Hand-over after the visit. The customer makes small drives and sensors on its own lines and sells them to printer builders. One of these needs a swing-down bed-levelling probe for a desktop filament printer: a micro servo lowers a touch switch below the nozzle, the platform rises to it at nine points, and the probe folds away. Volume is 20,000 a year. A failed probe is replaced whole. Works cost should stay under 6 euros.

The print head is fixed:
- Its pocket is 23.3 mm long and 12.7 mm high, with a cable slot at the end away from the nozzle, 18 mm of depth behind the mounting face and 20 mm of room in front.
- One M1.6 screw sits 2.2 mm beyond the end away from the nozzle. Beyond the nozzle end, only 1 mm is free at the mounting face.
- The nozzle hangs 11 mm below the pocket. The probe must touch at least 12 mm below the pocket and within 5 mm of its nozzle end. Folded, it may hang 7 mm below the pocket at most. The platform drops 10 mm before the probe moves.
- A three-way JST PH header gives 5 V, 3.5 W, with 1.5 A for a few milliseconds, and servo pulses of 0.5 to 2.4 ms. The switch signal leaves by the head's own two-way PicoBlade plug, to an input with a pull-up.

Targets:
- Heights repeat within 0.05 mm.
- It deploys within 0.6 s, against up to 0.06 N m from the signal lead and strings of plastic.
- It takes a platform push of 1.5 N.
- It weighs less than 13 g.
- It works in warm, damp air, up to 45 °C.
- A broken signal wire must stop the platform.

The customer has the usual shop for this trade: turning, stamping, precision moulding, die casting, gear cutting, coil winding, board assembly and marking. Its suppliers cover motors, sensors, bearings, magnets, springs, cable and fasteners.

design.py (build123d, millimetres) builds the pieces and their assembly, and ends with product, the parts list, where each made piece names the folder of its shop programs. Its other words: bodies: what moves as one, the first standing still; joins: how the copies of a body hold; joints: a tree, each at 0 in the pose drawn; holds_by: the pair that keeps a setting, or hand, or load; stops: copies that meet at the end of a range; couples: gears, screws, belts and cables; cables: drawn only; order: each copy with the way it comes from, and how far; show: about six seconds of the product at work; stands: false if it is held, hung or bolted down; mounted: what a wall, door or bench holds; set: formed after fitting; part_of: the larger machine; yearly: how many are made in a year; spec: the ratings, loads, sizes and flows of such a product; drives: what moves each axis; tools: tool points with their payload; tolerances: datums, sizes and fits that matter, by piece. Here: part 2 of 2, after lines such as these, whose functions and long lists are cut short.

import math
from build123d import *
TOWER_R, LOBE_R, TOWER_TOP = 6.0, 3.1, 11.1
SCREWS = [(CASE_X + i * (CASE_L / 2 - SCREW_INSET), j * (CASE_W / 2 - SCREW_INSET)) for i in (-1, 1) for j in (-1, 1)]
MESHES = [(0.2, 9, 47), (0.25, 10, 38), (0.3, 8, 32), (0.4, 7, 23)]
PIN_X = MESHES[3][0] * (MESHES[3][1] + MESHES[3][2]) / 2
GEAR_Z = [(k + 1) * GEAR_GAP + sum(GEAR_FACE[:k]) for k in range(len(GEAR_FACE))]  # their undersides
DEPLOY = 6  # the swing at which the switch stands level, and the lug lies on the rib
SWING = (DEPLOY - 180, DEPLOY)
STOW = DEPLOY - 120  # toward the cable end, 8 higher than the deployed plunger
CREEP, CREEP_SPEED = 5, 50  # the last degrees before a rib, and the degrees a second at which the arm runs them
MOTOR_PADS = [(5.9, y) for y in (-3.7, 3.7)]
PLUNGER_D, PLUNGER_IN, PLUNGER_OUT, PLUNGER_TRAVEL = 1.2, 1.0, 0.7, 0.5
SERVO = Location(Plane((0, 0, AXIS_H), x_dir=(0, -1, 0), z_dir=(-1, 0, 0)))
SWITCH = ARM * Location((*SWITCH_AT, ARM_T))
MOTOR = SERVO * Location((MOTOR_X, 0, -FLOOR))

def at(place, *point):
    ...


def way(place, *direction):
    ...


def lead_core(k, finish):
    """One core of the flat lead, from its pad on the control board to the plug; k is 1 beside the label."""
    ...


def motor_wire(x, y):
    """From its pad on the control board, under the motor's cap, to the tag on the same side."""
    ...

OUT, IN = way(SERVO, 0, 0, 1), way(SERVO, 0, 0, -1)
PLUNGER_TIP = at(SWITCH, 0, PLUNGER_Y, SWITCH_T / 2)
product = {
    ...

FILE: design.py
    "joints": [
        {"name": "swing", "type": "hinge", "on": "case", "moves": "arm", "at": at(SERVO, 0, 0, TOWER_TOP), "axis": OUT, "range": list(SWING)},
        {"name": "third", "type": "hinge", "on": "case", "moves": "third gear", "at": at(SERVO, PIN_X, 0, GEAR_Z[2]), "axis": OUT},
        {"name": "second", "type": "hinge", "on": "case", "moves": "second gear", "at": at(SERVO, 0, 0, GEAR_Z[1]), "axis": OUT},
        {"name": "first", "type": "hinge", "on": "case", "moves": "first gear", "at": at(SERVO, PIN_X, 0, GEAR_Z[0]), "axis": OUT},
        {"name": "motor", "type": "hinge", "on": "case", "moves": "rotor", "at": at(MOTOR, 0, 0, 0), "axis": OUT},
        # The switch's own spring returns its plunger
        {"name": "trip", "type": "slide", "on": "arm", "moves": "plunger", "at": PLUNGER_TIP, "axis": way(SWITCH, 0, 1, 0), "range": [0, PLUNGER_TRAVEL], "holds_by": ["Switch plunger-1", "Switch body-1"]},
    ],
    "stops": [{"joint": "swing", "at": DEPLOY, "between": ["Output gear-1", "Top case-1"]}],
    "couples": [
        {"follows": "third", "drive": "swing", "ratio": -MESHES[3][2] / MESHES[3][1], "between": ["Third gear-1", "Output gear-1"]},
        {"follows": "second", "drive": "third", "ratio": -MESHES[2][2] / MESHES[2][1], "between": ["Second gear-1", "Third gear-1"]},
        {"follows": "first", "drive": "second", "ratio": -MESHES[1][2] / MESHES[1][1], "between": ["First gear-1", "Second gear-1"]},
        {"follows": "motor", "drive": "first", "ratio": -MESHES[0][2] / MESHES[0][1], "between": ["Motor pinion-1", "First gear-1"]},
    ],
    # 261 : 1 at 63% gives 0.18 N m from the motor's 1.1 mN m, and 500 deg/s from its 22000 rpm. U1's cap of 0.4 A leaves 0.10 N m.
    # To probe, the printer commands 2 deg past the stop: the motor leans the lug on the rib, and the switch's 1 N (0.015 N m) adds to it.
    # The rib then sets the height, and neither the dead band nor the backlash counts in it.
    # U1 learns where both ribs lie in the works test. Whatever is commanded, it brakes before a rib and creeps onto it at CREEP_SPEED, with 0.3 A at most.
    # The last mesh bears 21 MPa at the rated torque and 36 MPa at the peak, which is only brief:
    # once the arm stands still for 10 ms, U1 holds the motor's current to 0.3 A (0.077 N m) on the deployed stop, and to 0.1 A (0.026 N m) anywhere else.
    "drives": [{"joint": "swing", "by": ["Motor can-1", "Motor shaft-1"], "rated": 0.06, "peak": 0.1, "speed": 500, "brake": False}],
    "tools": [{"on": "Switch plunger-1", "at": PLUNGER_TIP, "payload_kg": 0.1}],
    # Supply: one rail, 5 V, 0.41 A at most once U1's cap acts, until then 0.7 A at a start and 1.3 A in a reversal, from the printer by the lead's red and brown cores to J1 of the control board.
    # The controller and the potentiometer take 6 mA from it, through the diode D1 and C5, so the rail may lie between 4.8 and 6 V.
    # Command: pulses of 0.5 to 2.4 ms on the orange core, through R1 to the controller U1.
    # Motor: bridge U2 (DRV8837, 1.8 A, with dead time, overcurrent and heat cut-outs), by the two red wires; U1 reads its current on the shunt R2, and caps it at 0.4 A.
    # Potentiometer: on its own legs, its wiper to U1's converter.
    # Tip switch: common and normally closed leg to the arm's socket, which takes the printer's own signal lead (10k pull-up).
    # There is no brake, fuse or stop button: the printer limits the rail, and halts its platform when the switch opens
    # The three cores are one flat lead, with crimped contacts in its plug
    "cables": [lead_core(1, "#5a3326 plastic"), lead_core(0, "#b01c1c plastic"), lead_core(-1, "#d8641a plastic"), *[motor_wire(*pad) for pad in MOTOR_PADS]],
    "order": [
        {"put": ["Middle case-1"]},
        {"put": ["Gear pin-1"], "from": OUT, "travel": 5},
        {"group": "motor", "steps": [
            {"put": ["Motor can-1", "Motor cap-1", "Motor tags-1", "Motor shaft-1"]},
            {"put": ["Motor pinion-1"], "from": OUT, "travel": 5},
        ]},
        {"put": ["@motor"], "from": IN, "travel": 18},
        {"put": ["Potentiometer body-1", "Potentiometer shaft-1"], "from": IN, "travel": 22},
        {"put": ["First gear-1"], "from": OUT, "travel": 16},  # the gears go on greased
        {"put": ["Second gear-1"], "from": OUT, "travel": 19},
        {"put": ["Third gear-1"], "from": OUT, "travel": 22},
        {"put": ["Output gear-1"], "from": OUT, "travel": 26},  # an anvil in the open case backs the potentiometer's shaft
        {"put": ["Top case-1"], "from": OUT, "travel": 42},
        {"group": "probe arm", "steps": [
            {"put": ["Arm board-1"]},
            {"put": ["Socket housing-1", "Socket contacts-1"], "from": OUT, "travel": 5},
            {"put": ["Switch body-1", "Switch legs-1", "Switch plunger-1"], "from": OUT, "travel": 6},
        ]},
        # The arm slips on over the flats, and is staked while the case is still open and on that anvil, which takes the punch's force
        {"put": ["@probe arm"], "from": OUT, "travel": 50},
        # The lead and the motor's two wires are soldered in and trimmed while the board lies loose on the bench
        {"group": "wired board", "steps": [
            {"put": ["Control board-1"]},
            {"put": ["Lead plug-1"], "from": IN, "travel": 5},
        ]},
        # In the case only the potentiometer's legs, on the board's open face, and the motor's tags, above the rim, are left to solder
        {"put": ["@wired board"], "from": IN, "travel": 26},
        {"put": ["Bottom cover-1"], "from": IN, "travel": 32},
        {"put": [f"Case screw-{k + 1}" for k in range(len(SCREWS))], "from": IN, "travel": 55},
        {"put": ["Label-1"], "from": [0, 0, 1], "travel": 5},
    ],
    "show": [
        {"move": {"swing": STOW}, "seconds": 1.2},
        {"move": {"swing": DEPLOY - CREEP}, "seconds": 1.1},
        {"move": {"swing": DEPLOY}, "seconds": CREEP / CREEP_SPEED, "steady": True},
        *[{"move": {"trip": depth}, "seconds": 0.4} for depth in (PLUNGER_TRAVEL, 0, PLUNGER_TRAVEL, 0)],
        {"move": {"swing": STOW}, "seconds": 1.1},
        {"move": {"swing": 0}, "seconds": 1.1},
    ],
    "spec": {
        "grams": 11,
        "volts": 5,
        "watts": 2,
        "loads": [{"on": "Switch body-1", "newtons": 1.5, "way": way(SWITCH, 0, 1, 0), "at": PLUNGER_TIP}, {"joint": "swing", "newton_metres": 0.06}],
    },
}
